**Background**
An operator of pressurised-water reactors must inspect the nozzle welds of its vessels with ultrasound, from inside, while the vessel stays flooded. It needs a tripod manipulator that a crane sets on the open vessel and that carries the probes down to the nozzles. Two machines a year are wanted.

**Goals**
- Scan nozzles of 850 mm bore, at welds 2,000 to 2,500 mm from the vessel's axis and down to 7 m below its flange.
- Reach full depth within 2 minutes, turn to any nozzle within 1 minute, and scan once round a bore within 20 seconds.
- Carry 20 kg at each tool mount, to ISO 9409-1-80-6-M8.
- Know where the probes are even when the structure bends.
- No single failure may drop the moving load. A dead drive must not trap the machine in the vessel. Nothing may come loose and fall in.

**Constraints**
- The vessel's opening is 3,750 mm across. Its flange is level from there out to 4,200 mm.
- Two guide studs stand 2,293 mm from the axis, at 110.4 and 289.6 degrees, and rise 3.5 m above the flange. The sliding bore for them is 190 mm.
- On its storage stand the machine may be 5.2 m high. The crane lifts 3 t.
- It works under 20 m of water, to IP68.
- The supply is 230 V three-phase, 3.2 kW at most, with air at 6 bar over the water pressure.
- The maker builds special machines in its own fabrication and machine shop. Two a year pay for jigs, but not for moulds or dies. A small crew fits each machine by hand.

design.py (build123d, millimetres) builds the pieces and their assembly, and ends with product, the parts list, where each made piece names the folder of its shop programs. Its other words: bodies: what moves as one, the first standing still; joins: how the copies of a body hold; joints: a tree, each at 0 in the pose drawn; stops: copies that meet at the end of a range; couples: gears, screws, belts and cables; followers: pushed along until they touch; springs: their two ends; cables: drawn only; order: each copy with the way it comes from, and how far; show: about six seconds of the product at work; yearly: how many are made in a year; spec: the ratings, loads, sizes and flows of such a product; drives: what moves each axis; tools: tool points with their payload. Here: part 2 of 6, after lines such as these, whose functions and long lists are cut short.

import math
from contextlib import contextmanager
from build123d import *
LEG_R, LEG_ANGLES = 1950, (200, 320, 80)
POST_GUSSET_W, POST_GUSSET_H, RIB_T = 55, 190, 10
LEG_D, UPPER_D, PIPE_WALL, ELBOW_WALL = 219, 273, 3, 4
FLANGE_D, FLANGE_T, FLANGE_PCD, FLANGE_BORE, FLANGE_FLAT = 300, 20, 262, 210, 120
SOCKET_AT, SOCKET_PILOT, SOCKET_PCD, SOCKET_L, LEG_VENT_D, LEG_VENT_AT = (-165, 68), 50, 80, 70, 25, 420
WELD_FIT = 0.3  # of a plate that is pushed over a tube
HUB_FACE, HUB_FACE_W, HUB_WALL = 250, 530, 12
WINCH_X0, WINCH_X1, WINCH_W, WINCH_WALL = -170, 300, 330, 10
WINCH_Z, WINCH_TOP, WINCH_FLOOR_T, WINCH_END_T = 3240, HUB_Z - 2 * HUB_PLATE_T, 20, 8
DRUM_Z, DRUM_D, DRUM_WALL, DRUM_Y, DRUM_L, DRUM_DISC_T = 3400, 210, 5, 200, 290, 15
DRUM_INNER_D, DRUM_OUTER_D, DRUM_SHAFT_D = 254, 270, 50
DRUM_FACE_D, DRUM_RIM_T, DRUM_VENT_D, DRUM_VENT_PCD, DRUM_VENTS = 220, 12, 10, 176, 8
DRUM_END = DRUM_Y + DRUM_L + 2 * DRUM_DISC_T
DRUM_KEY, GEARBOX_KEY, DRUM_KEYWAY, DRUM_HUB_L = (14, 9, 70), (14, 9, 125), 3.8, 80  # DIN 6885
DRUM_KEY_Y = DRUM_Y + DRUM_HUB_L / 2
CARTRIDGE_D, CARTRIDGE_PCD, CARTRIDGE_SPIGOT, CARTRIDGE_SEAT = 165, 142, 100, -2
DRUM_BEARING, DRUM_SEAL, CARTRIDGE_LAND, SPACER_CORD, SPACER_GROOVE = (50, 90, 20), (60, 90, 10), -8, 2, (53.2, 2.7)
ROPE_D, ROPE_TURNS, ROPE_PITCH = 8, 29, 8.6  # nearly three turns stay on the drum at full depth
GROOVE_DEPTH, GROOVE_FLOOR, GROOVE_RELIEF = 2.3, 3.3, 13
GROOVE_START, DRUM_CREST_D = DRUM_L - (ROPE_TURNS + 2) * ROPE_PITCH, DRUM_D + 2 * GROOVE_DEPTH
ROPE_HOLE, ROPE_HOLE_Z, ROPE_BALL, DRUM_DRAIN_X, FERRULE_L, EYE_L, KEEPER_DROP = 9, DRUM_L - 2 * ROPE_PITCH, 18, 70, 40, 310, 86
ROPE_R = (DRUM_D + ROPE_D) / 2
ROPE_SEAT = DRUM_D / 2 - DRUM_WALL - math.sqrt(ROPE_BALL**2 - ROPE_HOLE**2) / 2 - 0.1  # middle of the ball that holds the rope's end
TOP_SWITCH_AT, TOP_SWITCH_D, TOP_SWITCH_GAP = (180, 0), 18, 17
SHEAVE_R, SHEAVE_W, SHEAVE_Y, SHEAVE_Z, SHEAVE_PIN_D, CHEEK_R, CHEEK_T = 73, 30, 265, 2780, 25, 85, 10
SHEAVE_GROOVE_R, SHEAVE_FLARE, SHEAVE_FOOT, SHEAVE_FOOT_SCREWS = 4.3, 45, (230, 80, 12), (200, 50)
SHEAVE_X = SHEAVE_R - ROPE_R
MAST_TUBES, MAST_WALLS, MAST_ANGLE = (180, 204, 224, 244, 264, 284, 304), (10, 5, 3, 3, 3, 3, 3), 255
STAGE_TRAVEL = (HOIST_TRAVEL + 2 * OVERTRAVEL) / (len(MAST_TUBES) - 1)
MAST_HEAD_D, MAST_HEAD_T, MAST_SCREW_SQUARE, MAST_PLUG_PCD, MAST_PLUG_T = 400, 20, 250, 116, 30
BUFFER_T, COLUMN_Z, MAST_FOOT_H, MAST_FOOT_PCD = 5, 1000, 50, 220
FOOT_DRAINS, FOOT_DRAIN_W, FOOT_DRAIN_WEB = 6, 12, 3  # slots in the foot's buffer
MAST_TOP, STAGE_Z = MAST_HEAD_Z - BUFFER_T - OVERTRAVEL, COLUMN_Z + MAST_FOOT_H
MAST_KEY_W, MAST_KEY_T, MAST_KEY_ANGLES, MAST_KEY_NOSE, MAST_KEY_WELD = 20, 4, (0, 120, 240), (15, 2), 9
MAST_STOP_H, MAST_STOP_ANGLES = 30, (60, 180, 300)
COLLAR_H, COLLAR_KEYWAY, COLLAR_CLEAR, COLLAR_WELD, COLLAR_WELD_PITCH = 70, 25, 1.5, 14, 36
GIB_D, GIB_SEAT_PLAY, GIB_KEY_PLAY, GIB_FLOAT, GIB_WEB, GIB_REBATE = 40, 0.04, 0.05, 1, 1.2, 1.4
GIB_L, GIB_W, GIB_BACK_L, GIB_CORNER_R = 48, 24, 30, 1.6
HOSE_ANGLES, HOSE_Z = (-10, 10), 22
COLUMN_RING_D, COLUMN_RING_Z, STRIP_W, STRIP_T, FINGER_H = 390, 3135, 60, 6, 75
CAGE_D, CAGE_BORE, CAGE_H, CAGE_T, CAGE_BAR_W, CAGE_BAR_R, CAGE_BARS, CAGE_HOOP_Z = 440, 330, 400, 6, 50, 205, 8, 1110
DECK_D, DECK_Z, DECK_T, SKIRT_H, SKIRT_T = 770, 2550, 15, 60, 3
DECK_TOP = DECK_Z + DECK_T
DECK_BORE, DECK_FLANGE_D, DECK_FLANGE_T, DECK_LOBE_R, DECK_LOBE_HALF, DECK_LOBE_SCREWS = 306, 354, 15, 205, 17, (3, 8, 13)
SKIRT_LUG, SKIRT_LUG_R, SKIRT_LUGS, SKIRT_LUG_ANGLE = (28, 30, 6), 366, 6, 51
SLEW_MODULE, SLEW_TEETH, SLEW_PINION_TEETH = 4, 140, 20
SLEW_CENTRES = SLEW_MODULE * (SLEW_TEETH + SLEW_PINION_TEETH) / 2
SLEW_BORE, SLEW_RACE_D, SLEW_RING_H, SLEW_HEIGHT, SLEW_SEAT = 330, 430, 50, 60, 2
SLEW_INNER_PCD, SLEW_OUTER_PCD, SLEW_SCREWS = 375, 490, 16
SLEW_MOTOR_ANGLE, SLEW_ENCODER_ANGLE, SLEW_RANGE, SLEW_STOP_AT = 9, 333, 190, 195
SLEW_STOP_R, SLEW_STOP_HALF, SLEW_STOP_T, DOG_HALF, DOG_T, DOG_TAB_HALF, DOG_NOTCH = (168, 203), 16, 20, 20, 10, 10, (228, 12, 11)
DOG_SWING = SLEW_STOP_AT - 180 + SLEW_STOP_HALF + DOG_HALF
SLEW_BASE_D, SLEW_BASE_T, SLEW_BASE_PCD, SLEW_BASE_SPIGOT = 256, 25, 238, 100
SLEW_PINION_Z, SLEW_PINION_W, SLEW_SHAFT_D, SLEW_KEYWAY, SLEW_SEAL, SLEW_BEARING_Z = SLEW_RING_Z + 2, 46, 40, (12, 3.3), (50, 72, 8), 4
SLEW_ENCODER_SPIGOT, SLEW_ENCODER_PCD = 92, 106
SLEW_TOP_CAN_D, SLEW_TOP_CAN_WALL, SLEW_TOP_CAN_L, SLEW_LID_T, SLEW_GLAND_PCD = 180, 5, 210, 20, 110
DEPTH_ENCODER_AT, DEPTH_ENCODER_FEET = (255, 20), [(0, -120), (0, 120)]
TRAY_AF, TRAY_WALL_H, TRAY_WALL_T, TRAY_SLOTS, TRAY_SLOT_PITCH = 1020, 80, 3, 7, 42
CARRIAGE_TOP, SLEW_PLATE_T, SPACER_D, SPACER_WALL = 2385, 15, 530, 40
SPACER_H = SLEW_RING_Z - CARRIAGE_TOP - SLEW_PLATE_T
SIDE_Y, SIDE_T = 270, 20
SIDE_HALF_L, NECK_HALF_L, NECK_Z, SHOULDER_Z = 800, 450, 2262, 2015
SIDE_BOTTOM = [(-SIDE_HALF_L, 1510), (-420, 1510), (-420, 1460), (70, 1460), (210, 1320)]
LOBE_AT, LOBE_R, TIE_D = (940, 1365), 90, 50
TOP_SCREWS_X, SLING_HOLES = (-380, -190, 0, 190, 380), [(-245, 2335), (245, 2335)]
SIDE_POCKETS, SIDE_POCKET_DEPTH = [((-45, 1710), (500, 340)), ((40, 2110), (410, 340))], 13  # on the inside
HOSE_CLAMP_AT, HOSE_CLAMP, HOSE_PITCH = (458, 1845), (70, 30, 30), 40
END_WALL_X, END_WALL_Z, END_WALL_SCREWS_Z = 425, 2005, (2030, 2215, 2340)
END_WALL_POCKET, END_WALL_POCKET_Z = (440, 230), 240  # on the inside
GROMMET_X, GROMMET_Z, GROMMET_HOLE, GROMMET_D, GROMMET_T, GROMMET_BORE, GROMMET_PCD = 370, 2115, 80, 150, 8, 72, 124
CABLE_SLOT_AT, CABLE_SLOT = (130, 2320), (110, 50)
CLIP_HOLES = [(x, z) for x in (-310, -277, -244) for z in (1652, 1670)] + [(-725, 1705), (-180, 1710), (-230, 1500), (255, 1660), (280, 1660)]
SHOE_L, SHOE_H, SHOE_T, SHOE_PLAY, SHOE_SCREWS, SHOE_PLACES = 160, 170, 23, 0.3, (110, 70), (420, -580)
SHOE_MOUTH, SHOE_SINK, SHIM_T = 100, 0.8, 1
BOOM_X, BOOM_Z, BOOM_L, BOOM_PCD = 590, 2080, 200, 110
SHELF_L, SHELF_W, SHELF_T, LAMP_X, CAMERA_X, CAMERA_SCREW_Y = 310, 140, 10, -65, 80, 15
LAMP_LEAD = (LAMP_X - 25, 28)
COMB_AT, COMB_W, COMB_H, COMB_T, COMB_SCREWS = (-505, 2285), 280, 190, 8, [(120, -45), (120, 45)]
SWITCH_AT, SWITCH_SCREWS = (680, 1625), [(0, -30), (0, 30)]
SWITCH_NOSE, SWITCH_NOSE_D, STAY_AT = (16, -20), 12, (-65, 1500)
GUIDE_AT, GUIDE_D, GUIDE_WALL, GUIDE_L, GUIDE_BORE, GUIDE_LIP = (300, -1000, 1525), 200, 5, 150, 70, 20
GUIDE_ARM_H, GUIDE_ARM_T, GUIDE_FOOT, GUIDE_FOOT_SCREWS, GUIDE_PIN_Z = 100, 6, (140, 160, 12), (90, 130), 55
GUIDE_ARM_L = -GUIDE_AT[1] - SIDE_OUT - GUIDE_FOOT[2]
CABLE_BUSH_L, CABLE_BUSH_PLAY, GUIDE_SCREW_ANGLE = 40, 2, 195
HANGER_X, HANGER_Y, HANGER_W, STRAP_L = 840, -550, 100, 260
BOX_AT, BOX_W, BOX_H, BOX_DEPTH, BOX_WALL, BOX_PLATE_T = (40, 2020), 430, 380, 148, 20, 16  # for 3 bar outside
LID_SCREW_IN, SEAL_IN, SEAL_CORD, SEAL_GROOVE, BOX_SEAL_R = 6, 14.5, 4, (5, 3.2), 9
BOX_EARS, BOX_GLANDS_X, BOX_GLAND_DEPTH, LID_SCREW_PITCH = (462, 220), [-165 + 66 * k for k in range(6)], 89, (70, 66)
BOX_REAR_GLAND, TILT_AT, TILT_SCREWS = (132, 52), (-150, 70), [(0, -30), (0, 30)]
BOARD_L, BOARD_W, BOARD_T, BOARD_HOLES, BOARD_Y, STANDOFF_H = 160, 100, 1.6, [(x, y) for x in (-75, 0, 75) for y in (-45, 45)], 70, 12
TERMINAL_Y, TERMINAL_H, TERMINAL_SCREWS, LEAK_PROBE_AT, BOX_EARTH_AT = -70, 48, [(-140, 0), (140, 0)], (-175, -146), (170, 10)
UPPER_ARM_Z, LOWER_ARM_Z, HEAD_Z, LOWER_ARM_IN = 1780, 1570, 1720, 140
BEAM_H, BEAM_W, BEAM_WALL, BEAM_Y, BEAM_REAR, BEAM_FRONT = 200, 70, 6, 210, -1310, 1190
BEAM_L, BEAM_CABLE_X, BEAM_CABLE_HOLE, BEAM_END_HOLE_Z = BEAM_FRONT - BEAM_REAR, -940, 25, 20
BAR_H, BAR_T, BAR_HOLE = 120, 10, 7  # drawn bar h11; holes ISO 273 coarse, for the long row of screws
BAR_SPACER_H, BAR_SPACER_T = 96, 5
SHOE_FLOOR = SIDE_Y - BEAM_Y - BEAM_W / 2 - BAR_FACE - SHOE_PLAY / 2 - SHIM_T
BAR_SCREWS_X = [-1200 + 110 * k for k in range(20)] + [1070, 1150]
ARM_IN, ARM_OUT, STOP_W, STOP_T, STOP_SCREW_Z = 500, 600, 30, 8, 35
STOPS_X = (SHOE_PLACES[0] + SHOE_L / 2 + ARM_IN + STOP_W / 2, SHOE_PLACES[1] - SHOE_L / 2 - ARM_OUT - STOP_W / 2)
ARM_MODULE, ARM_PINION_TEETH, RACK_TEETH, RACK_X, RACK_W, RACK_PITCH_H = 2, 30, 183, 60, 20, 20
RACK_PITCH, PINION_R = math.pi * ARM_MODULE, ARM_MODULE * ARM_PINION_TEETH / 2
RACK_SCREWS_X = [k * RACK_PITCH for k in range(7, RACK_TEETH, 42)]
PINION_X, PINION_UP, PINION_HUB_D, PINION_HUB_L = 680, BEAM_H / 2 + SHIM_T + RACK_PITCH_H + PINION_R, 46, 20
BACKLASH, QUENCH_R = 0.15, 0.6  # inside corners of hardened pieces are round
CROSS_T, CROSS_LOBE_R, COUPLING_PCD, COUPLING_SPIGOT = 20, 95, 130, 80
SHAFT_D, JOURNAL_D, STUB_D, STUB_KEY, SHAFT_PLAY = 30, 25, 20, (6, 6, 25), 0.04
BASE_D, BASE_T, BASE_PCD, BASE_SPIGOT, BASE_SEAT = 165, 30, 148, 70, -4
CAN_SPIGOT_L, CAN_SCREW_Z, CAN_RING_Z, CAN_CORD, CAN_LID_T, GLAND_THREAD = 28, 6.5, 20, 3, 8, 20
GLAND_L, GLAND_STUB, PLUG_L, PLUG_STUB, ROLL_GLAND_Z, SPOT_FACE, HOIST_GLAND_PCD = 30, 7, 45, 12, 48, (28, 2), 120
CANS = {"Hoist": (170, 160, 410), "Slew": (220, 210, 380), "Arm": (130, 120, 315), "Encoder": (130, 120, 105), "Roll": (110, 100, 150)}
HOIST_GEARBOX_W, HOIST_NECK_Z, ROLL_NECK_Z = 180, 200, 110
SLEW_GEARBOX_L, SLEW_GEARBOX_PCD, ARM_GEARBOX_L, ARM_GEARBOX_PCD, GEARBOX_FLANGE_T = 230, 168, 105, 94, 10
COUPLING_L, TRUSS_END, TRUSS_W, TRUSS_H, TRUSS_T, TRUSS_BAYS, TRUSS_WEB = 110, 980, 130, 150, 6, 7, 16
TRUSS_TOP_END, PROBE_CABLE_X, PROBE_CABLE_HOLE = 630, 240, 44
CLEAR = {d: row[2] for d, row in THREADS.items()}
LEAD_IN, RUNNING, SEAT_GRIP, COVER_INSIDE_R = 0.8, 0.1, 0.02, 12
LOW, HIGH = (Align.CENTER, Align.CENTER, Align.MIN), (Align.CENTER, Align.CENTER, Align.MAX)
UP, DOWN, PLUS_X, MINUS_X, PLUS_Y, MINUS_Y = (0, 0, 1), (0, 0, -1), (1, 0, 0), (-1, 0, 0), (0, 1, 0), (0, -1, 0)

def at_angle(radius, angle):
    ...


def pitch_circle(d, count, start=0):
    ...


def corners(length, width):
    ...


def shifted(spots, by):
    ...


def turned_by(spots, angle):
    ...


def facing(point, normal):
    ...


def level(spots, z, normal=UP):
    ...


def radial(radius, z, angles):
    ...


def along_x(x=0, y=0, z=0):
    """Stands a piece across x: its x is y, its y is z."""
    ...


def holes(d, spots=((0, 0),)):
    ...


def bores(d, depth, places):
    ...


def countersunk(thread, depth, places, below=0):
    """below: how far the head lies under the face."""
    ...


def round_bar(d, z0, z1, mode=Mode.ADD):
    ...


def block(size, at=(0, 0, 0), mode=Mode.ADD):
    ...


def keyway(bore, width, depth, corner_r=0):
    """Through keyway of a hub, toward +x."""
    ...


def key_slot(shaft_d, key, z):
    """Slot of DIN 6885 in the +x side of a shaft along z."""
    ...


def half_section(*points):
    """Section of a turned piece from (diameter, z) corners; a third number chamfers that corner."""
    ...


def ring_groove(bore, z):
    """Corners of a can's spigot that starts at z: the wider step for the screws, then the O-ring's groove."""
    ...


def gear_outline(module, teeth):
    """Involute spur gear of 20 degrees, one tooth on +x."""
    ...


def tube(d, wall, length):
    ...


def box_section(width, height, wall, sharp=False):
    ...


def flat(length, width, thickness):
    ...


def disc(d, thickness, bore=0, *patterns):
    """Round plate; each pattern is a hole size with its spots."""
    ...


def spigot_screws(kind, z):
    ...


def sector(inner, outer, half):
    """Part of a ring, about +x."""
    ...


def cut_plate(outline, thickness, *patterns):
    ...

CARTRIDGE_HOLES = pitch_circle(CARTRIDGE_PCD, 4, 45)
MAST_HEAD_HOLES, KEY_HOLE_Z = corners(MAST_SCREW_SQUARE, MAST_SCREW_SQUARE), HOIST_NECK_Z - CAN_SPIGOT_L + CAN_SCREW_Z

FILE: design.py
def make_sheave_pin():
    grip, d = SHEAVE_W + 1 + 2 * CHEEK_T, SHEAVE_PIN_D - 0.06
    with BuildPart() as pin:
        revolve(half_section((0, -8), (40, -8, 1), (40, 0), (d, 0), (d, grip, LEAD_IN), (0, grip)), Axis.Z)
        bores(10, 26, [Pos(0, 0, grip)])
    return pin.part


def make_end_washer():
    return disc(55, 5, CLEAR[10])


def make_drum_washer():
    return disc(80, 6, CLEAR[12])


def make_bearing_cartridge():
    """The winch's housing floods, so its bearing lies between two lip seals; the land between its bores backs the inner one."""
    d, seat, low = CARTRIDGE_SPIGOT - RUNNING, DRUM_BEARING[1] - SEAT_GRIP, CARTRIDGE_LAND - DRUM_SEAL[2] - 1
    with BuildPart() as cartridge:
        revolve(half_section((seat, low, LEAD_IN), (d, low, LEAD_IN), (d, 0), (CARTRIDGE_D, 0), (CARTRIDGE_D, 12, 1), (120, 12), (120, 30, 1),
                             (seat, 30, LEAD_IN), (seat, CARTRIDGE_SEAT), (80, CARTRIDGE_SEAT), (80, CARTRIDGE_LAND), (seat, CARTRIDGE_LAND)), Axis.Z)
        holes(CLEAR[8], CARTRIDGE_HOLES)
    return cartridge.part


def make_drum_shaft():
    half, d = DRUM_END - 1, DRUM_SHAFT_D
    with BuildPart() as shaft:
        Cylinder(d / 2, 2 * half)
        for key, z in ((DRUM_KEY, -DRUM_KEY_Y), (GEARBOX_KEY, 0), (DRUM_KEY, DRUM_KEY_Y)):
            key_slot(d, key, z)
        bores(12, 32, [facing((0, 0, half), UP), facing((0, 0, -half), DOWN)])
    return shaft.part


def shaft_spacer(length):
    """A lip seal runs on it. Its end at the bearing holds an O-ring, which shuts the way along the shaft."""
    bore, (groove, depth) = DRUM_SHAFT_D + RUNNING, SPACER_GROOVE
    with BuildPart() as spacer:
        revolve(half_section((groove, 0, 0.3), (DRUM_SEAL[0], 0, LEAD_IN), (DRUM_SEAL[0], length), (bore, length, 0.5), (bore, depth), (groove, depth)), Axis.Z)
    return spacer.part


def make_drum_spacer():
    return shaft_spacer(DRUM_Y - WINCH_W / 2 - CARTRIDGE_SEAT - DRUM_BEARING[2])


def make_gearbox_spacer():
    """Is faced at assembly to suit the welded housing, so that the bearings stay free."""
    return shaft_spacer((WINCH_W - HOIST_GEARBOX_W) / 2 + CARTRIDGE_SEAT)


def make_drum_hub():
    bore, pilot = DRUM_SHAFT_D + 0.05, DRUM_D - 2 * DRUM_WALL - 0.5
    with BuildPart() as hub:
        revolve(half_section((bore, 0, LEAD_IN), (DRUM_INNER_D, 0, 1), (DRUM_INNER_D, DRUM_DISC_T), (pilot, DRUM_DISC_T), (pilot, DRUM_DISC_T + 4, 1),
                             (85, DRUM_DISC_T + 4), (85, DRUM_HUB_L, 1), (bore, DRUM_HUB_L, LEAD_IN)), Axis.Z)
        keyway(DRUM_SHAFT_D, DRUM_KEY[0], DRUM_KEYWAY)
    return hub.part


def barrel_blank(crest_d=DRUM_CREST_D):
    bore, (low, high) = DRUM_D - 2 * DRUM_WALL, (GROOVE_START + side * GROOVE_RELIEF / 2 for side in (-1, 1))
    with BuildPart() as blank:
        revolve(half_section((bore, 0), (crest_d, 0), (crest_d, low), (DRUM_D - 0.4, low), (DRUM_D - 0.4, high), (crest_d, high), (crest_d, DRUM_L), (bore, DRUM_L)), Axis.Z)
    return blank.part


def drum_barrel(left_hand):
    """The groove lays the rope in one layer, from the outer flange inward."""
    floor, top, flank = DRUM_D / 2, DRUM_CREST_D / 2 + 0.2, GROOVE_DEPTH + 0.2
    groove = Face(Wire.make_polygon([(floor, 0, -GROOVE_FLOOR / 2), (top, 0, -GROOVE_FLOOR / 2 - flank), (top, 0, GROOVE_FLOOR / 2 + flank), (floor, 0, GROOVE_FLOOR / 2)]))
    turn = sweep(groove, Helix(ROPE_PITCH, ROPE_PITCH, floor, lefthand=left_hand), is_frenet=True)
    with BuildPart() as barrel:
        add(barrel_blank())
        for k in range(ROPE_TURNS + 3):
            add(Pos(0, 0, GROOVE_START + k * ROPE_PITCH) * turn, mode=Mode.SUBTRACT)
        bores(ROPE_HOLE, 3 * DRUM_WALL, radial(DRUM_CREST_D / 2, ROPE_HOLE_Z, [0]))  # the rope's end passes in here
    return barrel.part


def make_left_drum_barrel():
    return drum_barrel(True)


def make_right_drum_barrel():
    return drum_barrel(False)


def make_drum_flange():
    bore, pilot = DRUM_SHAFT_D + WELD_FIT, DRUM_D - 2 * DRUM_WALL - 0.5
    with BuildPart() as flange:
        revolve(half_section((bore, -4, LEAD_IN), (pilot, -4, 1), (pilot, 0), (DRUM_OUTER_D, 0), (DRUM_OUTER_D, DRUM_RIM_T, 3),
                             (DRUM_FACE_D, DRUM_RIM_T), (DRUM_FACE_D, DRUM_DISC_T, 1), (bore, DRUM_DISC_T, LEAD_IN)), Axis.Z)
        holes(DRUM_VENT_D, pitch_circle(DRUM_VENT_PCD, DRUM_VENTS, 180 / DRUM_VENTS))
        holes(ROPE_BALL + 2, [(DRUM_DRAIN_X, 0)])  # drain, and way in for the ball on the rope's end
    return flange.part


def make_rope_coil():
    """The turns of rope that lie on a full drum, and the end that passes through the barrel."""
    with BuildPart() as coil:
        with BuildSketch(Plane.XZ):
            with BuildLine():
                for k in range(ROPE_TURNS):
                    ThreePointArc((ROPE_R, k * ROPE_PITCH), (ROPE_R + ROPE_D / 2, (k + 0.5) * ROPE_PITCH), (ROPE_R, (k + 1) * ROPE_PITCH))
                Polyline((ROPE_R, ROPE_TURNS * ROPE_PITCH), (DRUM_CREST_D / 2, ROPE_TURNS * ROPE_PITCH), (DRUM_CREST_D / 2, 0), (ROPE_R, 0))
            make_face()
        revolve(axis=Axis.Z)
        with Locations(along_x(ROPE_SEAT - ROPE_BALL / 2, 0, ROPE_TURNS * ROPE_PITCH - DRUM_L + ROPE_HOLE_Z)):
            Cylinder(ROPE_D / 2, ROPE_R - 0.5 - ROPE_SEAT + ROPE_BALL / 2, align=LOW)
    return coil.part


def make_rope_ball():
    with BuildPart() as ball:
        Sphere(ROPE_BALL / 2)
        holes(ROPE_D)
    return ball.part


def make_rope_ferrule():
    with BuildPart() as ferrule:
        with BuildSketch():
            SlotOverall(3 * ROPE_D, 2 * ROPE_D)
            SlotOverall(2 * ROPE_D, ROPE_D, mode=Mode.SUBTRACT)
        extrude(amount=FERRULE_L)
    return ferrule.part


# ---- Mast

MAST_PLUG_HOLES = pitch_circle(MAST_PLUG_PCD, 8, 22.5)
MAST_FOOT_HOLES, MAST_FOOT_ANGLES = pitch_circle(MAST_FOOT_PCD, 4), (45, 135, 225, 315)
STAGE_L, COLUMN_D, DECK_FLANGE_TOP = MAST_TOP - STAGE_Z, MAST_TUBES[-1], DECK_TOP + SHIM_T + DECK_FLANGE_T
FOOT_PORTS = radial(COLUMN_D / 2, COLUMN_Z + HOSE_Z, HOSE_ANGLES)
MAST_KEY_WELDS = [(60 * k, 0) for k in range(-17, 18)]
MAST_BORES = [d - 2 * wall for d, wall in zip(MAST_TUBES, MAST_WALLS)]
COLLAR_DEPTHS = (STAGE_L - MAST_STOP_H - STAGE_TRAVEL - COLLAR_H / 2, COLLAR_H / 2)  # the middles of the two collars, under a tube's top


def collar_welds(d, middle):
    """Plug welds, midway between the gibs' seats so that they don't draw them out of round; they are dressed flush."""
    return [place for side in (-1, 1) for place in radial(d / 2, middle + side * COLLAR_WELD_PITCH / 2, MAST_STOP_ANGLES)]


def mast_tube(k):
    """Tube k from the inside; the first hangs from the winch, and the last carries the deck. Nothing slides on a tube's own faces."""
    d, wall, last = MAST_TUBES[k], MAST_WALLS[k], k == len(MAST_TUBES) - 1
    length = STAGE_L + (BUFFER_T if k == 0 else MAST_FOOT_H if last else 0)
    with BuildPart() as part:
        round_bar(d, 0, length)
        round_bar(MAST_BORES[k], 0, length, Mode.SUBTRACT)
        if k:
            bores(COLLAR_WELD, 2 * wall, [place for depth in COLLAR_DEPTHS for place in collar_welds(d, length - depth)])
        if last:
            bores(CLEAR[8], 2 * wall, radial(d / 2, MAST_FOOT_H / 2, MAST_FOOT_ANGLES))
            bores(CLEAR[GLAND_THREAD], 2 * wall, radial(d / 2, HOSE_Z, HOSE_ANGLES))
    return part.part


def keyway_floor(k):
    return MAST_TUBES[k - 1] / 2 + MAST_KEY_T + GIB_FLOAT


def mast_collar(k):
    """Ring that is welded into tube k and holds its gibs. It touches neither the tube inside nor its keys, and is turned to its own tube's measured bore."""
    d, bore, half = MAST_BORES[k] - WELD_FIT, MAST_TUBES[k - 1] + 2 * COLLAR_CLEAR, COLLAR_H / 2
    with BuildPart() as collar:
        revolve(half_section((bore, -half, 0.5), (d, -half, 0.5), (d, half, 0.5), (bore, half, 0.5)), Axis.Z)
        bores(GIB_D, 15, radial(d / 2, 0, MAST_KEY_ANGLES))
        with Locations(*[Rot(0, 0, a) for a in MAST_KEY_ANGLES]):
            Box(keyway_floor(k), COLLAR_KEYWAY, COLLAR_H, align=(Align.MIN, Align.CENTER, Align.CENTER), mode=Mode.SUBTRACT)
    return collar.part


def make_fixed_tube():
    return mast_tube(0)


def make_stage_tube_a():
    return mast_tube(1)


def make_stage_tube_b():
    return mast_tube(2)


def make_stage_tube_c():
    return mast_tube(3)


def make_stage_tube_d():
    return mast_tube(4)


def make_stage_tube_e():
    return mast_tube(5)


def make_column():
    return mast_tube(6)


def make_mast_collar_a():
    return mast_collar(1)


def make_mast_collar_b():
    return mast_collar(2)


def make_mast_collar_c():
    return mast_collar(3)


def make_mast_collar_d():
    return mast_collar(4)


def make_mast_collar_e():
    return mast_collar(5)


def make_mast_collar_f():
    return mast_collar(6)


def gib_outline():
    with BuildSketch() as outline:
        Circle((GIB_D - GIB_SEAT_PLAY) / 2)
        Rectangle(GIB_L, GIB_W)
        fillet([v for v in outline.vertices() if abs(v.X) < GIB_D / 2], GIB_CORNER_R)
    return outline.sketch


def make_mast_gib():
    """Straddles a key. It swivels and floats in its round seat, so it follows the key's line; the key before it and the tube behind it shut it in.
    Its tails lie loosely in the collar's keyway, and keep the groove in line while the tubes are nested."""
    top = MAST_KEY_T + GIB_WEB
    with BuildPart() as gib:
        extrude(gib_outline(), amount=top - GIB_REBATE)
        block((GIB_BACK_L, GIB_W, top))  # narrow, for the curve of the tube
        block((GIB_L, MAST_KEY_W + GIB_KEY_PLAY, MAST_KEY_T), mode=Mode.SUBTRACT)
    return gib.part


def make_mast_key():
    """Milled to width, then plug-welded on its tube in a jig. Only its width is a fit; its nose leads it into the gibs."""
    end, half, (run, taper) = STAGE_L / 2, MAST_KEY_W / 2, MAST_KEY_NOSE
    edge = [(-end, half), (end - run, half), (end, half - taper)]
    return cut_plate([(x, -y) for x, y in edge] + edge[::-1], MAST_KEY_T, (MAST_KEY_WELD, MAST_KEY_WELDS))


def make_mast_stop():
    """At the foot of a tube, between its keys; it meets the lower collar of the next tube."""
    return flat(MAST_KEY_W, MAST_STOP_H, MAST_KEY_T)


def make_mast_plug():
    return disc(MAST_BORES[0] - 0.4, MAST_PLUG_T, 60, (16, MAST_PLUG_HOLES))


def make_mast_head():
    return disc(MAST_HEAD_D, MAST_HEAD_T, 60, (CLEAR[16], MAST_PLUG_HOLES + MAST_HEAD_HOLES), (TOP_SWITCH_D + 2, [TOP_SWITCH_AT]))


def make_head_finger():
    """Three of them stand round the column's ring when the mast is home."""
    return flat(STRIP_W, FINGER_H, STRIP_T)


def make_mast_buffer():
    return disc(COLUMN_D + 10, BUFFER_T, MAST_TUBES[1] - 10)


def make_column_ring():
    with BuildPart() as ring:
        with BuildSketch():
            Circle(COLUMN_RING_D / 2)
            with PolarLocations(math.hypot(*MAST_HEAD_HOLES[0]) + 20, 4, 45):
                SlotOverall(70, 27, mode=Mode.SUBTRACT)  # way in for the mast head's screws
        extrude(amount=FLANGE_T)
        holes(COLUMN_D + WELD_FIT)
    return ring.part


def make_column_strip():
    length = COLUMN_RING_Z - DECK_FLANGE_TOP
    with BuildPart() as strip:
        block((STRIP_W, length, STRIP_T), (0, length / 2, 0))
        holes(8, [(x, y) for x in (-12, 12) for y in range(50, length, 120)])  # plug welds
    return strip.part


def make_mast_foot():
    """Turned to the column's measured bore."""
    d, top = MAST_BORES[-1] - WELD_FIT, MAST_FOOT_H - BUFFER_T
    with BuildPart() as foot:
        revolve(half_section((150, 0, 1), (d, 0), (d, top, 1), (150, top, 1)), Axis.Z)
        bores(8, 22, radial(d / 2, MAST_FOOT_H / 2, MAST_FOOT_ANGLES) + level(MAST_FOOT_HOLES, 0, DOWN))
        bores(GLAND_THREAD, PLUG_STUB + 2, radial(d / 2, HOSE_Z, HOSE_ANGLES))  # blind, for the two parking sockets
    return foot.part


def make_foot_buffer():
    """The stages stand on it; its slots pass under them all, and let the water between the tubes run out through the foot."""
    d = MAST_BORES[-1] - 4
    reach = d / 2 - FOOT_DRAIN_WEB
    with BuildPart() as buffer:
        add(disc(d, BUFFER_T, MAST_TUBES[1] - 10))
        with BuildSketch(), PolarLocations(reach / 2, FOOT_DRAINS, 180 / FOOT_DRAINS):  # between the keys
            Rectangle(reach, FOOT_DRAIN_W)
        extrude(amount=BUFFER_T, mode=Mode.SUBTRACT)
    return buffer.part


def make_cage_floor():
    return disc(CAGE_D, CAGE_T, 150, (CLEAR[8], MAST_FOOT_HOLES))


def make_cage_bar():
    return flat(CAGE_BAR_W, CAGE_H, STRIP_T)


def make_cage_hoop():
    return disc(2 * CAGE_BAR_R, CAGE_T, CAGE_BORE + 30)


def make_cage_rim():
    return disc(CAGE_D, CAGE_T, CAGE_BORE + 30)


# ---- Slew unit

SLEW_MOTOR_AT, SLEW_ENCODER_AT = at_angle(SLEW_CENTRES, SLEW_MOTOR_ANGLE), at_angle(SLEW_CENTRES, SLEW_ENCODER_ANGLE)
SLEW_INNER_HOLES = pitch_circle(SLEW_INNER_PCD, SLEW_SCREWS, SLEW_MOTOR_ANGLE + 180 / SLEW_SCREWS)
SLEW_OUTER_HOLES = pitch_circle(SLEW_OUTER_PCD, SLEW_SCREWS, 180 / SLEW_SCREWS)
SLEW_BASE_HOLES, SLEW_GEARBOX_HOLES = pitch_circle(SLEW_BASE_PCD, 6, SLEW_MOTOR_ANGLE + 30), pitch_circle(SLEW_GEARBOX_PCD, 4, 45)
SLEW_ENCODER_HOLES, SLEW_GLANDS = pitch_circle(SLEW_ENCODER_PCD, 3), pitch_circle(SLEW_GLAND_PCD, 4)
SLEW_BASE_SPOTS, DEPTH_ENCODER_SPOTS = shifted(SLEW_BASE_HOLES, SLEW_MOTOR_AT), turned_by(shifted(DEPTH_ENCODER_FEET, DEPTH_ENCODER_AT), LEG_ANGLES[0])
SLEW_GEARBOX_Z, SLEW_SEAT_RING = SLEW_BASE_T + CAN_SPIGOT_L, (SLEW_BORE - 6, SLEW_RACE_D + RUNNING)
DOG_NOTCH_HALF = DOG_TAB_HALF + DOG_SWING - math.degrees(0.5 / DOG_NOTCH[0])
SLEW_STOP_HOLES = [at_angle(SLEW_INNER_PCD / 2, side * 180 / SLEW_SCREWS) for side in (-1, 1)]
DECK_LOBE_ANGLES = [SLEW_MOTOR_ANGLE + 360 * k / SLEW_SCREWS for k in DECK_LOBE_SCREWS]  # each lobe lies under two screws of the slewing bearing
DECK_FLANGE_HOLES = [SLEW_INNER_HOLES[k + side] for k in DECK_LOBE_SCREWS for side in (-1, 0)]
SHEAVE_FOOT_SPOTS = turned_by([spot for side in (-1, 1) for spot in shifted(corners(*SHEAVE_FOOT_SCREWS), (SHEAVE_X, side * SHEAVE_Y))], LEG_ANGLES[0])
SKIRT_SPOTS = pitch_circle(2 * SKIRT_LUG_R, SKIRT_LUGS, SKIRT_LUG_ANGLE)
TOP_SCREWS = [(x, side * (SIDE_Y + SIDE_T / 2)) for x in TOP_SCREWS_X for side in (-1, 1)]


def make_deck():
    """Nothing is welded to it. The seat that carries and centres the slewing bearing is cut in one set-up with the bores for both pinions."""
    inner, outer = SLEW_SEAT_RING
    with BuildPart() as deck:
        with BuildSketch():
            Circle(DECK_D / 2)
            with Locations(SLEW_MOTOR_AT):
                Circle(SLEW_BASE_D / 2 + 6)
        extrude(amount=DECK_T)
        revolve(half_section((inner, 0), (outer, 0), (outer, SLEW_SEAT), (inner, SLEW_SEAT)), Axis.Z, mode=Mode.SUBTRACT)
        holes(DECK_BORE)
        holes(CLEAR[12], SLEW_INNER_HOLES)
        holes(10, SHEAVE_FOOT_SPOTS)
        holes(SLEW_BASE_SPIGOT, [SLEW_MOTOR_AT])
        holes(8, SLEW_BASE_SPOTS + DEPTH_ENCODER_SPOTS)
        holes(SLEW_ENCODER_SPIGOT, [SLEW_ENCODER_AT])
        holes(6, shifted(SLEW_ENCODER_HOLES, SLEW_ENCODER_AT) + SKIRT_SPOTS)
    return deck.part


def make_deck_flange():
    """Welded on the column. It meets the deck at three lobes only, so whatever the weld does to it can't warp the bearing's seat."""
    with BuildPart() as flange:
        with BuildSketch():
            Circle(DECK_FLANGE_D / 2)
            for angle in DECK_LOBE_ANGLES:
                add(sector(DECK_BORE / 2, DECK_LOBE_R, DECK_LOBE_HALF), rotation=angle)
        extrude(amount=DECK_FLANGE_T, dir=UP)
        holes(COLUMN_D + WELD_FIT)
        holes(CLEAR[12], DECK_FLANGE_HOLES)
    return flange.part


def make_deck_shim():
    """Sets the deck square to the mast: it is changed in steps of 0.1 at assembly."""
    with BuildPart() as shim:
        extrude(sector(DECK_BORE / 2 + 8, DECK_LOBE_R, DECK_LOBE_HALF), amount=SHIM_T, dir=UP)
        holes(CLEAR[12], SLEW_STOP_HOLES)
    return shim.part


def make_deck_skirt():
    return tube(DECK_D, SKIRT_T, SKIRT_H)


def make_skirt_lug():
    """Drawn about its screw; its outer corners meet the skirt."""
    length, width, _ = SKIRT_LUG
    reach = math.sqrt((DECK_D / 2 - SKIRT_T) ** 2 - (width / 2) ** 2) - SKIRT_LUG_R
    with BuildPart() as lug:
        block(SKIRT_LUG, (reach - length / 2, 0, 0))
        holes(CLEAR[6])
    return lug.part


def make_slewing_inner_ring():
    top, ridge = SLEW_HEIGHT, SLEW_RACE_D + 16
    with BuildPart() as ring:
        revolve(half_section((SLEW_BORE, top - SLEW_RING_H), (SLEW_RACE_D, top - SLEW_RING_H), (SLEW_RACE_D, 22), (ridge, 22), (ridge, 38), (SLEW_RACE_D, 38), (SLEW_RACE_D, top, 0.5), (SLEW_BORE, top)), Axis.Z)
        holes(12, SLEW_INNER_HOLES)
    return ring.part


def make_slewing_gear_ring():
    with BuildPart() as ring:
        extrude(gear_outline(SLEW_MODULE, SLEW_TEETH), amount=SLEW_RING_H, dir=UP)
        holes(SLEW_RACE_D + RUNNING)
        round_bar(SLEW_RACE_D + 16 + RUNNING, 22 - RUNNING / 2, 38 + RUNNING / 2, Mode.SUBTRACT)
        bores(12, 32, level(SLEW_OUTER_HOLES, 0, DOWN))
    return ring.part


def make_slew_pinion():
    with BuildPart() as pinion:
        extrude(gear_outline(SLEW_MODULE, SLEW_PINION_TEETH), amount=SLEW_PINION_W, dir=UP)
        revolve(half_section((0, 0), (SLEW_SHAFT_D + 2, 0), (SLEW_SHAFT_D, 1), (SLEW_SHAFT_D, SLEW_PINION_W - 1), (SLEW_SHAFT_D + 2, SLEW_PINION_W), (0, SLEW_PINION_W)), Axis.Z, mode=Mode.SUBTRACT)
        keyway(SLEW_SHAFT_D, *SLEW_KEYWAY, QUENCH_R)
    return pinion.part


def make_slew_base():
    """Carries two lip seals, and a bearing close over the pinion; the bearing's bore also centres the gearbox."""
    d, low, top, seal, seat = SLEW_BASE_SPIGOT - RUNNING, -DECK_T, SLEW_GEARBOX_Z, SLEW_SEAL[1], DRUM_BEARING[1] - SEAT_GRIP
    with BuildPart() as base:
        revolve(half_section((seal, low, LEAD_IN), (d, low, LEAD_IN), (d, 0), (SLEW_BASE_D, 0), (SLEW_BASE_D, SLEW_BASE_T, 1), *ring_groove(CANS["Slew"][1], SLEW_BASE_T),
                             (seat, top, LEAD_IN), (seat, SLEW_BEARING_Z), (seal - 4, SLEW_BEARING_Z), (seal - 4, low + 2 * SLEW_SEAL[2] + 1), (seal, low + 2 * SLEW_SEAL[2] + 1)), Axis.Z)
        holes(CLEAR[8], SLEW_BASE_HOLES)
        bores(8, 20, level(SLEW_GEARBOX_HOLES, top))
        bores(5, 12, spigot_screws("Slew", SLEW_BASE_T))
    return base.part


def make_slew_can_step():
    return disc(CANS["Slew"][0], CAN_LID_T, SLEW_TOP_CAN_D - 16)


def make_slew_top_can():
    return tube(SLEW_TOP_CAN_D, SLEW_TOP_CAN_WALL, SLEW_TOP_CAN_L)


def make_slew_can_lid():
    return disc(SLEW_TOP_CAN_D + 20, SLEW_LID_T, 0, (GLAND_THREAD, SLEW_GLANDS))


def dog_slots(half, width):
    """Two opposite arcs with round ends."""
    with BuildSketch() as slots:
        for middle in (0, 180):
            SlotArc(Edge.make_circle(DOG_NOTCH[0], start_angle=middle - half, end_angle=middle + half), width)
    return slots.sketch


def make_slew_spacer():
    with BuildPart() as spacer:
        add(disc(SPACER_D, SPACER_H, SPACER_D - 2 * SPACER_WALL, (CLEAR[12], SLEW_OUTER_HOLES)))
        extrude(Pos(0, 0, SPACER_H) * Rot(0, 0, SLEW_MOTOR_ANGLE) * dog_slots(DOG_NOTCH_HALF, DOG_NOTCH[1]), amount=DOG_NOTCH[2], dir=DOWN, mode=Mode.SUBTRACT)
    return spacer.part


def make_slew_dog():
    """Floats on two tabs in the spacer's notches. The stop takes it along by its lug, which lets the carriage pass half a turn each way and no more than 195 degrees."""
    with BuildPart() as dog:
        with BuildSketch():
            Circle(SPACER_D / 2 - SPACER_WALL - 0.5)
            add(dog_slots(DOG_TAB_HALF, DOG_NOTCH[1] - 1))
            Circle(SLEW_STOP_R[1] + 2, mode=Mode.SUBTRACT)
            add(sector(SLEW_STOP_R[0] + 4, SLEW_STOP_R[1] + 6, DOG_HALF))
        extrude(amount=DOG_T)
    return dog.part


def make_slew_stop():
    with BuildPart() as stop:
        extrude(sector(*SLEW_STOP_R, SLEW_STOP_HALF), amount=SLEW_STOP_T, dir=UP)
        holes(CLEAR[12], SLEW_STOP_HOLES)
    return stop.part


def make_slew_plate():
    with BuildPart() as plate:
        with BuildSketch():
            RegularPolygon(TRAY_AF / 2, 8, major_radius=False, rotation=22.5)
        extrude(amount=SLEW_PLATE_T)
        holes(SLEW_BORE + 10)
        holes(CLEAR[12], SLEW_OUTER_HOLES)
        holes(CLEAR[10], TOP_SCREWS)
        holes(70, [(-345, 0), (345, 0)])  # cable ways
    return plate.part


def make_tray_wall():
    with BuildPart() as wall:
        with BuildSketch():
            Rectangle((TRAY_AF - 2 * TRAY_WALL_T) * math.tan(math.radians(22.5)) - 0.4, TRAY_WALL_H)
            SlotOverall(TRAY_SLOTS * TRAY_SLOT_PITCH, 16, mode=Mode.SUBTRACT)
            with GridLocations(TRAY_SLOT_PITCH, 0, TRAY_SLOTS, 1):
                SlotOverall(46, 20, rotation=90, mode=Mode.SUBTRACT)
        extrude(amount=TRAY_WALL_T)
    return wall.part


# ---- Carriage; the side plates are drawn in x and z of the machine

DRIVE_SPOTS = [(-PINION_X, UPPER_ARM_Z + PINION_UP), (PINION_X, LOWER_ARM_Z - PINION_UP)]

SHOE_SPOTS = [(-x, UPPER_ARM_Z) for x in SHOE_PLACES] + [(x, LOWER_ARM_Z) for x in SHOE_PLACES]
GROMMET_SPOTS = [(-GROMMET_X, GROMMET_Z), (GROMMET_X, GROMMET_Z)]
END_WALL_SPOTS = [(side * END_WALL_X, z) for side in (-1, 1) for z in END_WALL_SCREWS_Z]
BASE_HOLES, BOOM_HOLES, GROMMET_HOLES = pitch_circle(BASE_PCD, 4, 45), pitch_circle(BOOM_PCD, 4), pitch_circle(GROMMET_PCD, 8, 22.5)
GROMMET_SCREWS = [spot for at in GROMMET_SPOTS for spot in shifted(GROMMET_HOLES, at)]
ARM_GEARBOX_HOLES, ARM_GEARBOX_Z = pitch_circle(ARM_GEARBOX_PCD, 4, 45), BASE_T + CAN_SPIGOT_L


def side_plate(outside, boom_x, *fittings):
    """outside: the face that takes the countersunk heads; fittings: holes for what this plate alone carries."""
    (lobe_x, lobe_z), bottom = LOBE_AT, SIDE_BOTTOM[-1][1]
    upper = [(SIDE_HALF_L, SHOULDER_Z), (NECK_HALF_L, NECK_Z), (NECK_HALF_L, CARRIAGE_TOP)]
    with BuildPart() as plate:
        with BuildSketch() as outline:
            Polygon(*SIDE_BOTTOM, (lobe_x, bottom), (lobe_x, lobe_z + LOBE_R - 20), (SIDE_HALF_L, lobe_z + LOBE_R - 20), *upper, *[(-x, z) for x, z in reversed(upper)], align=None)
            fillet([v for v in outline.vertices() if abs(v.Y - SHOULDER_Z) < 1], 90)
            fillet([v for v in outline.vertices() if abs(v.Y - NECK_Z) < 1 or v.Y < SIDE_BOTTOM[0][1] + 1 and v.X < lobe_x - 1], 18)
            with Locations(LOBE_AT):
                Circle(LOBE_R)
        extrude(amount=SIDE_T)
        holes(BASE_SPIGOT, DRIVE_SPOTS)
        holes(6, [spot for at in DRIVE_SPOTS for spot in shifted(BASE_HOLES, at)])
        holes(8, [spot for at in SHOE_SPOTS for spot in shifted(corners(*SHOE_SCREWS), at)])
        holes(GROMMET_HOLE, GROMMET_SPOTS)
        holes(5, GROMMET_SCREWS)
        holes(CLEAR[8], shifted(BOOM_HOLES, (boom_x, BOOM_Z)))
        holes(50, [(boom_x, BOOM_Z)])  # way for the lamp's lead
        holes(25, SLING_HOLES)
        for at, size in SIDE_POCKETS:
            with BuildSketch(Plane.XY.offset(SIDE_T - outside[0])), Locations(at):
                RectangleRounded(*size, COVER_INSIDE_R)
            extrude(amount=SIDE_POCKET_DEPTH, dir=outside[1], mode=Mode.SUBTRACT)
        countersunk(8, SIDE_T, level(END_WALL_SPOTS, *outside))
        countersunk(12, SIDE_T, level([LOBE_AT], *outside))
        bores(10, 28, [facing((x, CARRIAGE_TOP, SIDE_T / 2), PLUS_Y) for x in TOP_SCREWS_X])
        for size, spots in fittings:
            holes(size, spots)
    return plate.part


def make_near_side_plate():
    blank = side_plate((SIDE_T, UP), BOOM_X, (8, shifted(corners(*BOX_EARS), BOX_AT) + shifted(corners(*GUIDE_FOOT_SCREWS), GUIDE_AT[::2]) + [STAY_AT]), (CLEAR[6], CLIP_HOLES),
                       (6, [HOSE_CLAMP_AT]), (5, shifted(SWITCH_SCREWS, SWITCH_AT)), (SWITCH_NOSE_D + 1, shifted([SWITCH_NOSE], SWITCH_AT)))
    with BuildPart() as plate:
        add(blank)
        with BuildSketch(), Locations(CABLE_SLOT_AT):
            SlotOverall(*CABLE_SLOT)
        extrude(amount=SIDE_T, mode=Mode.SUBTRACT)
    return plate.part


def make_far_side_plate():
    return side_plate((0, DOWN), -BOOM_X, (8, shifted(COMB_SCREWS, COMB_AT)))


def make_end_wall():
    height = CARRIAGE_TOP - END_WALL_Z
    with BuildPart() as wall:
        block((2 * SIDE_Y, height, SIDE_T), (0, height / 2, 0))
        holes(60, [(0, 70)])  # cable way
        with BuildSketch(Plane.XY.offset(SIDE_T)), Locations((0, END_WALL_POCKET_Z)):
            RectangleRounded(*END_WALL_POCKET, COVER_INSIDE_R)
        extrude(amount=-SIDE_POCKET_DEPTH, mode=Mode.SUBTRACT)
        bores(8, 26, [facing((side * SIDE_Y, z - END_WALL_Z, SIDE_T / 2), (side, 0, 0)) for side in (-1, 1) for z in END_WALL_SCREWS_Z])
    return wall.part


def make_tie_bar():
    with BuildPart() as bar:
        Cylinder(TIE_D / 2, 2 * SIDE_Y)
        bores(12, 32, [facing((0, 0, SIDE_Y), UP), facing((0, 0, -SIDE_Y), DOWN)])
    return bar.part


def make_guide_shoe():
    """Its T-slot holds a guide bar both ways, so the side plates tie the two beams of an arm together at every shoe."""
    with BuildPart() as shoe:
        block((SHOE_L, SHOE_H, SHOE_T))
        block((SHOE_L, SHOE_MOUTH, SHOE_T), (0, 0, SHOE_FLOOR), Mode.SUBTRACT)
        block((SHOE_L, BAR_H + SHOE_PLAY, BAR_T + SHOE_PLAY), (0, 0, SHOE_FLOOR), Mode.SUBTRACT)
        countersunk(8, SHOE_FLOOR, level(corners(*SHOE_SCREWS), SHOE_FLOOR), SHOE_SINK)
    return shoe.part


def make_shoe_shim():
    """Sets the play of a welded arm between its shoes: it is changed in steps of 0.1 at assembly."""
    with BuildPart() as shim:
        block((SHOE_L, SHOE_H, SHIM_T))
        holes(CLEAR[8], corners(*SHOE_SCREWS))
    return shim.part


def snap_grommet(hole, wall, rim_d, rim_t):
    """Its thin sleeve has a barb that springs out behind the wall."""
    d, barb, bore, grip = hole - 0.2, hole + 0.7, hole - 3, wall + 0.1
    with BuildPart() as part:
        revolve(half_section((bore, -grip - 4), (d - 0.6, -grip - 4), (barb, -grip - 0.8), (barb, -grip), (d, -grip), (d, 0),
                             (rim_d, 0), (rim_d, rim_t, rim_t / 4), (bore, rim_t, rim_t / 2)), Axis.Z)
    return part.part


def make_grommet():
    d = GROMMET_HOLE - 0.6
    with BuildPart() as grommet:
        revolve(half_section((GROMMET_BORE, -SIDE_T, 2), (d, -SIDE_T, 0.5), (d, 0), (GROMMET_D, 0), (GROMMET_D, GROMMET_T, 2), (GROMMET_BORE, GROMMET_T, 6)), Axis.Z)
        holes(CLEAR[5], GROMMET_HOLES)
    return grommet.part


def make_truss_grommet():
    return snap_grommet(PROBE_CABLE_HOLE, TRUSS_T, 90, 12)


def make_leg_grommet():
    return snap_grommet(LEG_VENT_D, PIPE_WALL + 0.6, 38, 6)  # the pipe curves away behind its hole


def make_beam_grommet():
    return snap_grommet(BEAM_CABLE_HOLE, BEAM_WALL, 38, 6)


def make_winch_grommet():
    return snap_grommet(BEAM_CABLE_HOLE, WINCH_END_T, 38, 6)


def make_camera_boom():
    with BuildPart() as boom:
        revolve(half_section((88, 0, 1), (180, 0, 1), (180, 70, 4), (120, 70), (120, 100), (160, 100), (160, BOOM_L, 3), (88, BOOM_L, 1)), Axis.Z)
        bores(8, 22, level(BOOM_HOLES, 0, DOWN))
    return boom.part


def make_camera_shelf():
    with BuildPart() as shelf:
        block((SHELF_L, SHELF_W, SHELF_T))
        holes(CLEAR[6], [(x, y) for x in (LAMP_X, CAMERA_X) for y in (-CAMERA_SCREW_Y, CAMERA_SCREW_Y)])
        holes(14, [(CAMERA_X, 0), LAMP_LEAD])
    return shelf.part


def make_shelf_rib():
    with BuildPart() as rib:
        with BuildSketch():
            Circle(65)
            Rectangle(130, 65, align=(Align.CENTER, Align.MIN), mode=Mode.SUBTRACT)
        extrude(amount=SHELF_T)
    return rib.part


def make_hose_comb():
    with BuildPart() as comb:
        with BuildSketch():
            RectangleRounded(COMB_W, COMB_H, 6)
            with Locations((-15, 0)), GridLocations(78, 88, 3, 2):
                RectangleRounded(64, 74, 6, mode=Mode.SUBTRACT)
        extrude(amount=COMB_T)
        holes(CLEAR[8], COMB_SCREWS)
    return comb.part


# ---- Umbilical guides


def guide_screws():
    return [place for z in (-GUIDE_PIN_Z, 0, GUIDE_PIN_Z) for place in radial(GUIDE_D / 2, z, [GUIDE_SCREW_ANGLE])]


def make_cable_sleeve():
    with BuildPart() as sleeve:
        Cylinder(GUIDE_D / 2, GUIDE_L)
        holes(GUIDE_D - 2 * GUIDE_WALL)
        bores(CLEAR[8], 2 * GUIDE_WALL, guide_screws())
    return sleeve.part


def make_cable_bush():
    d = GUIDE_D - 2 * GUIDE_WALL - CABLE_BUSH_PLAY
    with BuildPart() as bush:
        revolve(half_section((GUIDE_BORE, -CABLE_BUSH_L, 3), (d, -CABLE_BUSH_L, 2), (d, 0), (GUIDE_D + 12, 0), (GUIDE_D + 12, GUIDE_LIP, 5), (GUIDE_BORE, GUIDE_LIP, 14)), Axis.Z)
        bores(8, 26, radial(d / 2, GUIDE_PIN_Z - GUIDE_L / 2, [0]))
    return bush.part


def make_cable_liner():
    """Between the two bushes of a sleeve."""
    d, half = GUIDE_D - 2 * GUIDE_WALL - CABLE_BUSH_PLAY, GUIDE_L / 2 - CABLE_BUSH_L - 10
    with BuildPart() as liner:
        revolve(half_section((d - 50, -half, 2), (d, -half, 2), (d, half, 2), (d - 50, half, 2)), Axis.Z)
        bores(8, 30, radial(d / 2, 0, [0]))
    return liner.part


def sleeve_arm(length, root_w, tip_w, thickness):
    """Plate that runs along +y from a cable sleeve, drawn about the sleeve's axis."""
    with BuildPart() as arm:
        with BuildSketch():
            Polygon((-tip_w / 2, 60), (tip_w / 2, 60), (root_w / 2, length), (-root_w / 2, length), align=None)
            Circle(GUIDE_D / 2, mode=Mode.SUBTRACT)
        extrude(amount=thickness)
    return arm.part


def make_cable_arm_chord():
    return sleeve_arm(GUIDE_ARM_L, 120, 80, GUIDE_ARM_T)


def make_cable_hanger():
    return sleeve_arm(-HANGER_Y - UPPER_D / 2, HANGER_W, HANGER_W, HUB_WALL)


def make_hanger_rib():
    """Spreads the umbilical's pull over the leg's thin wall; drawn about the leg's centre line."""
    with BuildPart() as rib:
        with BuildSketch():
            Polygon((-380, HUB_WALL / 2), (-80, HUB_WALL / 2), (-80, 90), (-115, 90), (-380, 16), align=None)
            Circle(UPPER_D / 2, mode=Mode.SUBTRACT)
        extrude(amount=RIB_T, dir=UP)
    return rib.part


def make_cable_arm_web():
    return flat(GUIDE_ARM_L - GUIDE_D / 2, GUIDE_ARM_H - 2 * GUIDE_ARM_T, GUIDE_ARM_T)


def make_cable_arm_foot():
    with BuildPart() as foot:
        with BuildSketch():
            RectangleRounded(*GUIDE_FOOT[:2], 8)
        extrude(amount=GUIDE_FOOT[2])
        holes(CLEAR[8], corners(*GUIDE_FOOT_SCREWS))
    return foot.part


def make_cable_strap():
    with BuildPart() as strap:
        block((70, STRAP_L, GUIDE_ARM_T), (0, -STRAP_L / 2, 0))
        with BuildSketch(), Locations((0, 25 - STRAP_L)):
            SlotOverall(46, 12)
        extrude(amount=GUIDE_ARM_T, mode=Mode.SUBTRACT)
    return strap.part


# ---- Junction box

BOX_OUTLINE = (BOX_W, BOX_H, BOX_SEAL_R)
LID_X, LID_Y = ([pitch * (k - (count - 1) / 2) for k in range(count)] for pitch, count in zip(LID_SCREW_PITCH, (6, 5)))
LID_HOLES = [(x, side * (BOX_H / 2 - LID_SCREW_IN)) for x in LID_X for side in (-1, 1)] + [(side * (BOX_W / 2 - LID_SCREW_IN), y) for side in (-1, 1) for y in LID_Y]
BOX_GLANDS, TILT_SPOTS = [(x, BOX_GLAND_DEPTH) for x in BOX_GLANDS_X] + [BOX_REAR_GLAND], shifted(TILT_SCREWS, TILT_AT)
BOARD_SPOTS, TERMINAL_SPOTS = shifted(BOARD_HOLES, (0, BOARD_Y)), shifted(TERMINAL_SCREWS, (0, TERMINAL_Y))


def make_box_back():
    with BuildPart() as back:
        with BuildSketch():
            Rectangle(BOX_W, BOX_H)
            RectangleRounded(BOX_EARS[0] + 28, BOX_EARS[1] + 50, 10)
        extrude(amount=BOX_PLATE_T)
        holes(CLEAR[8], corners(*BOX_EARS))
        bores(3, 7, level(BOARD_SPOTS + TERMINAL_SPOTS + TILT_SPOTS, BOX_PLATE_T))
        bores(6, 12.5, level([BOX_EARTH_AT], BOX_PLATE_T))
    return back.part


def box_wall(length, screws, glands=()):
    with BuildPart() as wall:
        block((length, BOX_DEPTH, BOX_WALL), (0, BOX_DEPTH / 2, 0))
        bores(6, 18, [facing((x, BOX_DEPTH, BOX_WALL - LID_SCREW_IN), PLUS_Y) for x in screws])
        for spot in glands:
            holes(GLAND_THREAD, [spot])
    return wall.part


def make_box_gland_wall():
    return box_wall(BOX_W, LID_X, BOX_GLANDS)


def make_box_side_wall():
    return box_wall(BOX_H - 2 * BOX_WALL, LID_Y)


def seal_line(length, width, radius, grown=0):
    """Length, width and corner radius of a lid's seal."""
    return length - 2 * (SEAL_IN - grown), width - 2 * (SEAL_IN - grown), radius + grown


def lid(length, width, radius, thickness, screw, spots):
    """Seats metal on metal, which squeezes the O-ring in its groove by a fifth."""
    with BuildPart() as part:
        block((length, width, thickness))
        with BuildSketch():
            RectangleRounded(*seal_line(length, width, radius, SEAL_GROOVE[0] / 2))
            RectangleRounded(*seal_line(length, width, radius, -SEAL_GROOVE[0] / 2), mode=Mode.SUBTRACT)
        extrude(amount=SEAL_GROOVE[1], mode=Mode.SUBTRACT)
        holes(CLEAR[screw], spots)
    return part.part


def lid_seal(*outline):
    z = SEAL_GROOVE[1] - SEAL_CORD / 2
    with BuildSketch(Plane.XY.offset(z)) as line:
        RectangleRounded(*seal_line(*outline))
    path = line.sketch.wire()
    with BuildPart() as ring:
        with BuildSketch(Plane(path @ 0, z_dir=path % 0)):
            Circle(SEAL_CORD / 2)
        sweep(path=path)
    return ring.part


def make_box_lid():
    return lid(*BOX_OUTLINE, BOX_PLATE_T, 6, LID_HOLES)


def make_box_seal():
    return lid_seal(*BOX_OUTLINE)


def make_valve_and_leak_board():
    with BuildPart() as board:
        block((BOARD_L, BOARD_W, BOARD_T))
        holes(3.2, BOARD_HOLES)
    return board.part


# ---- Arms and their drives

COUPLING_HOLES = pitch_circle(COUPLING_PCD, 6)
BUFFER_HOLES = [(x, y) for x in STOPS_X for y in (-STOP_SCREW_Z, STOP_SCREW_Z)]
PINION_PIN_Y = BEAM_Y - RACK_W / 2 - PINION_HUB_L / 2


def beam(side):
    """side: the way in y that its guide bar faces."""
    with BuildPart() as part:
        extrude(Plane.YZ.offset(BEAM_REAR) * box_section(BEAM_W, BEAM_H, BEAM_WALL), amount=BEAM_L)
        bores(6, 2 * BEAM_WALL, [facing((x, side * BEAM_W / 2, 0), (0, side, 0)) for x in BAR_SCREWS_X])
        bores(CLEAR[6], 2 * BEAM_WALL, level([(RACK_X + x, 0) for x in RACK_SCREWS_X], BEAM_H / 2))
        bores(14, 2 * BEAM_WALL, level([(RACK_X + x, 0) for x in RACK_SCREWS_X], -BEAM_H / 2, DOWN))  # way in for the rack's screws
        bores(BEAM_CABLE_HOLE, 2 * BEAM_WALL, level([(BEAM_CABLE_X, 0)], BEAM_H / 2))
    return part.part


def make_left_beam():
    return beam(1)


def make_right_beam():
    return beam(-1)


def make_beam_end():
    """Closes the left arm's near beam, and guides the leads that enter it."""
    with BuildPart() as end:
        with BuildSketch():
            RectangleRounded(BEAM_W - 2 * BEAM_WALL - WELD_FIT, BEAM_H - 2 * BEAM_WALL - WELD_FIT, BEAM_WALL)
        extrude(amount=BEAM_WALL)
        holes(BEAM_CABLE_HOLE, [(0, BEAM_END_HOLE_Z)])
    return end.part


def make_guide_bar():
    with BuildPart() as bar:
        block((BEAM_L, BAR_H, BAR_T), ((BEAM_REAR + BEAM_FRONT) / 2, 0, 0))
        countersunk(6, BAR_T, level([(x, 0) for x in BAR_SCREWS_X], BAR_T))
        holes(BAR_HOLE, [(x, 0) for x in BAR_SCREWS_X])
        holes(6, BUFFER_HOLES)
    return bar.part


def make_bar_spacer():
    """Stands a guide bar off its beam, so that the lips of the shoes reach behind both its edges."""
    with BuildPart() as spacer:
        block((BEAM_L, BAR_SPACER_H, BAR_SPACER_T), ((BEAM_REAR + BEAM_FRONT) / 2, 0, 0))
        holes(BAR_HOLE, [(x, 0) for x in BAR_SCREWS_X] + BUFFER_HOLES)
    return spacer.part


def make_arm_buffer():
    with BuildPart() as buffer:
        block((STOP_W, BAR_H, STOP_T))
        countersunk(6, STOP_T, level([(0, -STOP_SCREW_Z), (0, STOP_SCREW_Z)], STOP_T))
    return buffer.part


def make_rack():
    tip, root, flank = RACK_PITCH_H + ARM_MODULE, RACK_PITCH_H - 1.25 * ARM_MODULE, math.tan(math.radians(20))
    half_gap = lambda z: RACK_PITCH / 4 + BACKLASH / 2 + (z - RACK_PITCH_H) * flank
    teeth = [((k + 0.5) * RACK_PITCH + side * half_gap(z), z) for k in range(RACK_TEETH) for side, z in ((-1, tip), (-1, root), (1, root), (1, tip))]
    with BuildPart() as rack:
        with BuildSketch(Plane.XZ):
            Polygon((0, 0), (RACK_TEETH * RACK_PITCH, 0), (RACK_TEETH * RACK_PITCH, tip), *reversed(teeth), (0, tip), align=None)
        extrude(amount=RACK_W / 2, both=True)
        bores(6, 14, level([(x, 0) for x in RACK_SCREWS_X], 0, DOWN))
    return rack.part


def make_rack_shim():
    """Sets the backlash: it is changed in steps of 0.1 at assembly."""
    length = RACK_TEETH * RACK_PITCH
    with BuildPart() as shim:
        block((length, RACK_W, SHIM_T), (length / 2, 0, 0))
        holes(CLEAR[6], [(x, 0) for x in RACK_SCREWS_X])
    return shim.part


def cross_head(axis_z):
    with BuildPart() as head:
        with BuildSketch():
            RectangleRounded(2 * BEAM_Y + BEAM_W, BEAM_H, 2 * BEAM_WALL)
            with Locations((0, axis_z / 2)):
                SlotCenterToCenter(abs(axis_z), 2 * CROSS_LOBE_R, rotation=90)
        extrude(amount=CROSS_T)
        holes(COUPLING_SPIGOT, [(0, axis_z)])
        holes(40, [(-BEAM_Y, 0), (BEAM_Y, 0)])  # cable ways
        holes(CLEAR[8], shifted(COUPLING_HOLES, (0, axis_z)))
    return head.part


def make_upper_cross_head():
    return cross_head(HEAD_Z - UPPER_ARM_Z)


def make_lower_cross_head():
    return cross_head(LOWER_ARM_Z - HEAD_Z)


def make_arm_pinion():
    low, top = -RACK_W / 2 - PINION_HUB_L, RACK_W / 2
    with BuildPart() as pinion:
        extrude(Pos(0, 0, -top) * gear_outline(ARM_MODULE, ARM_PINION_TEETH), amount=RACK_W, dir=UP)
        round_bar(PINION_HUB_D, low, -top)
        fillet(pinion.edges().filter_by(GeomType.CIRCLE).filter_by(lambda e: e.is_closed).sort_by(Axis.Z)[-1], 2 * QUENCH_R)
        revolve(half_section((0, low), (SHAFT_D + 1, low), (SHAFT_D, low + 0.5), (SHAFT_D, top - 0.5), (SHAFT_D + 1, top), (0, top)), Axis.Z, mode=Mode.SUBTRACT)
        bores(6, PINION_HUB_D, [facing((PINION_HUB_D / 2, 0, PINION_PIN_Y - BEAM_Y), PLUS_X)])
    return pinion.part
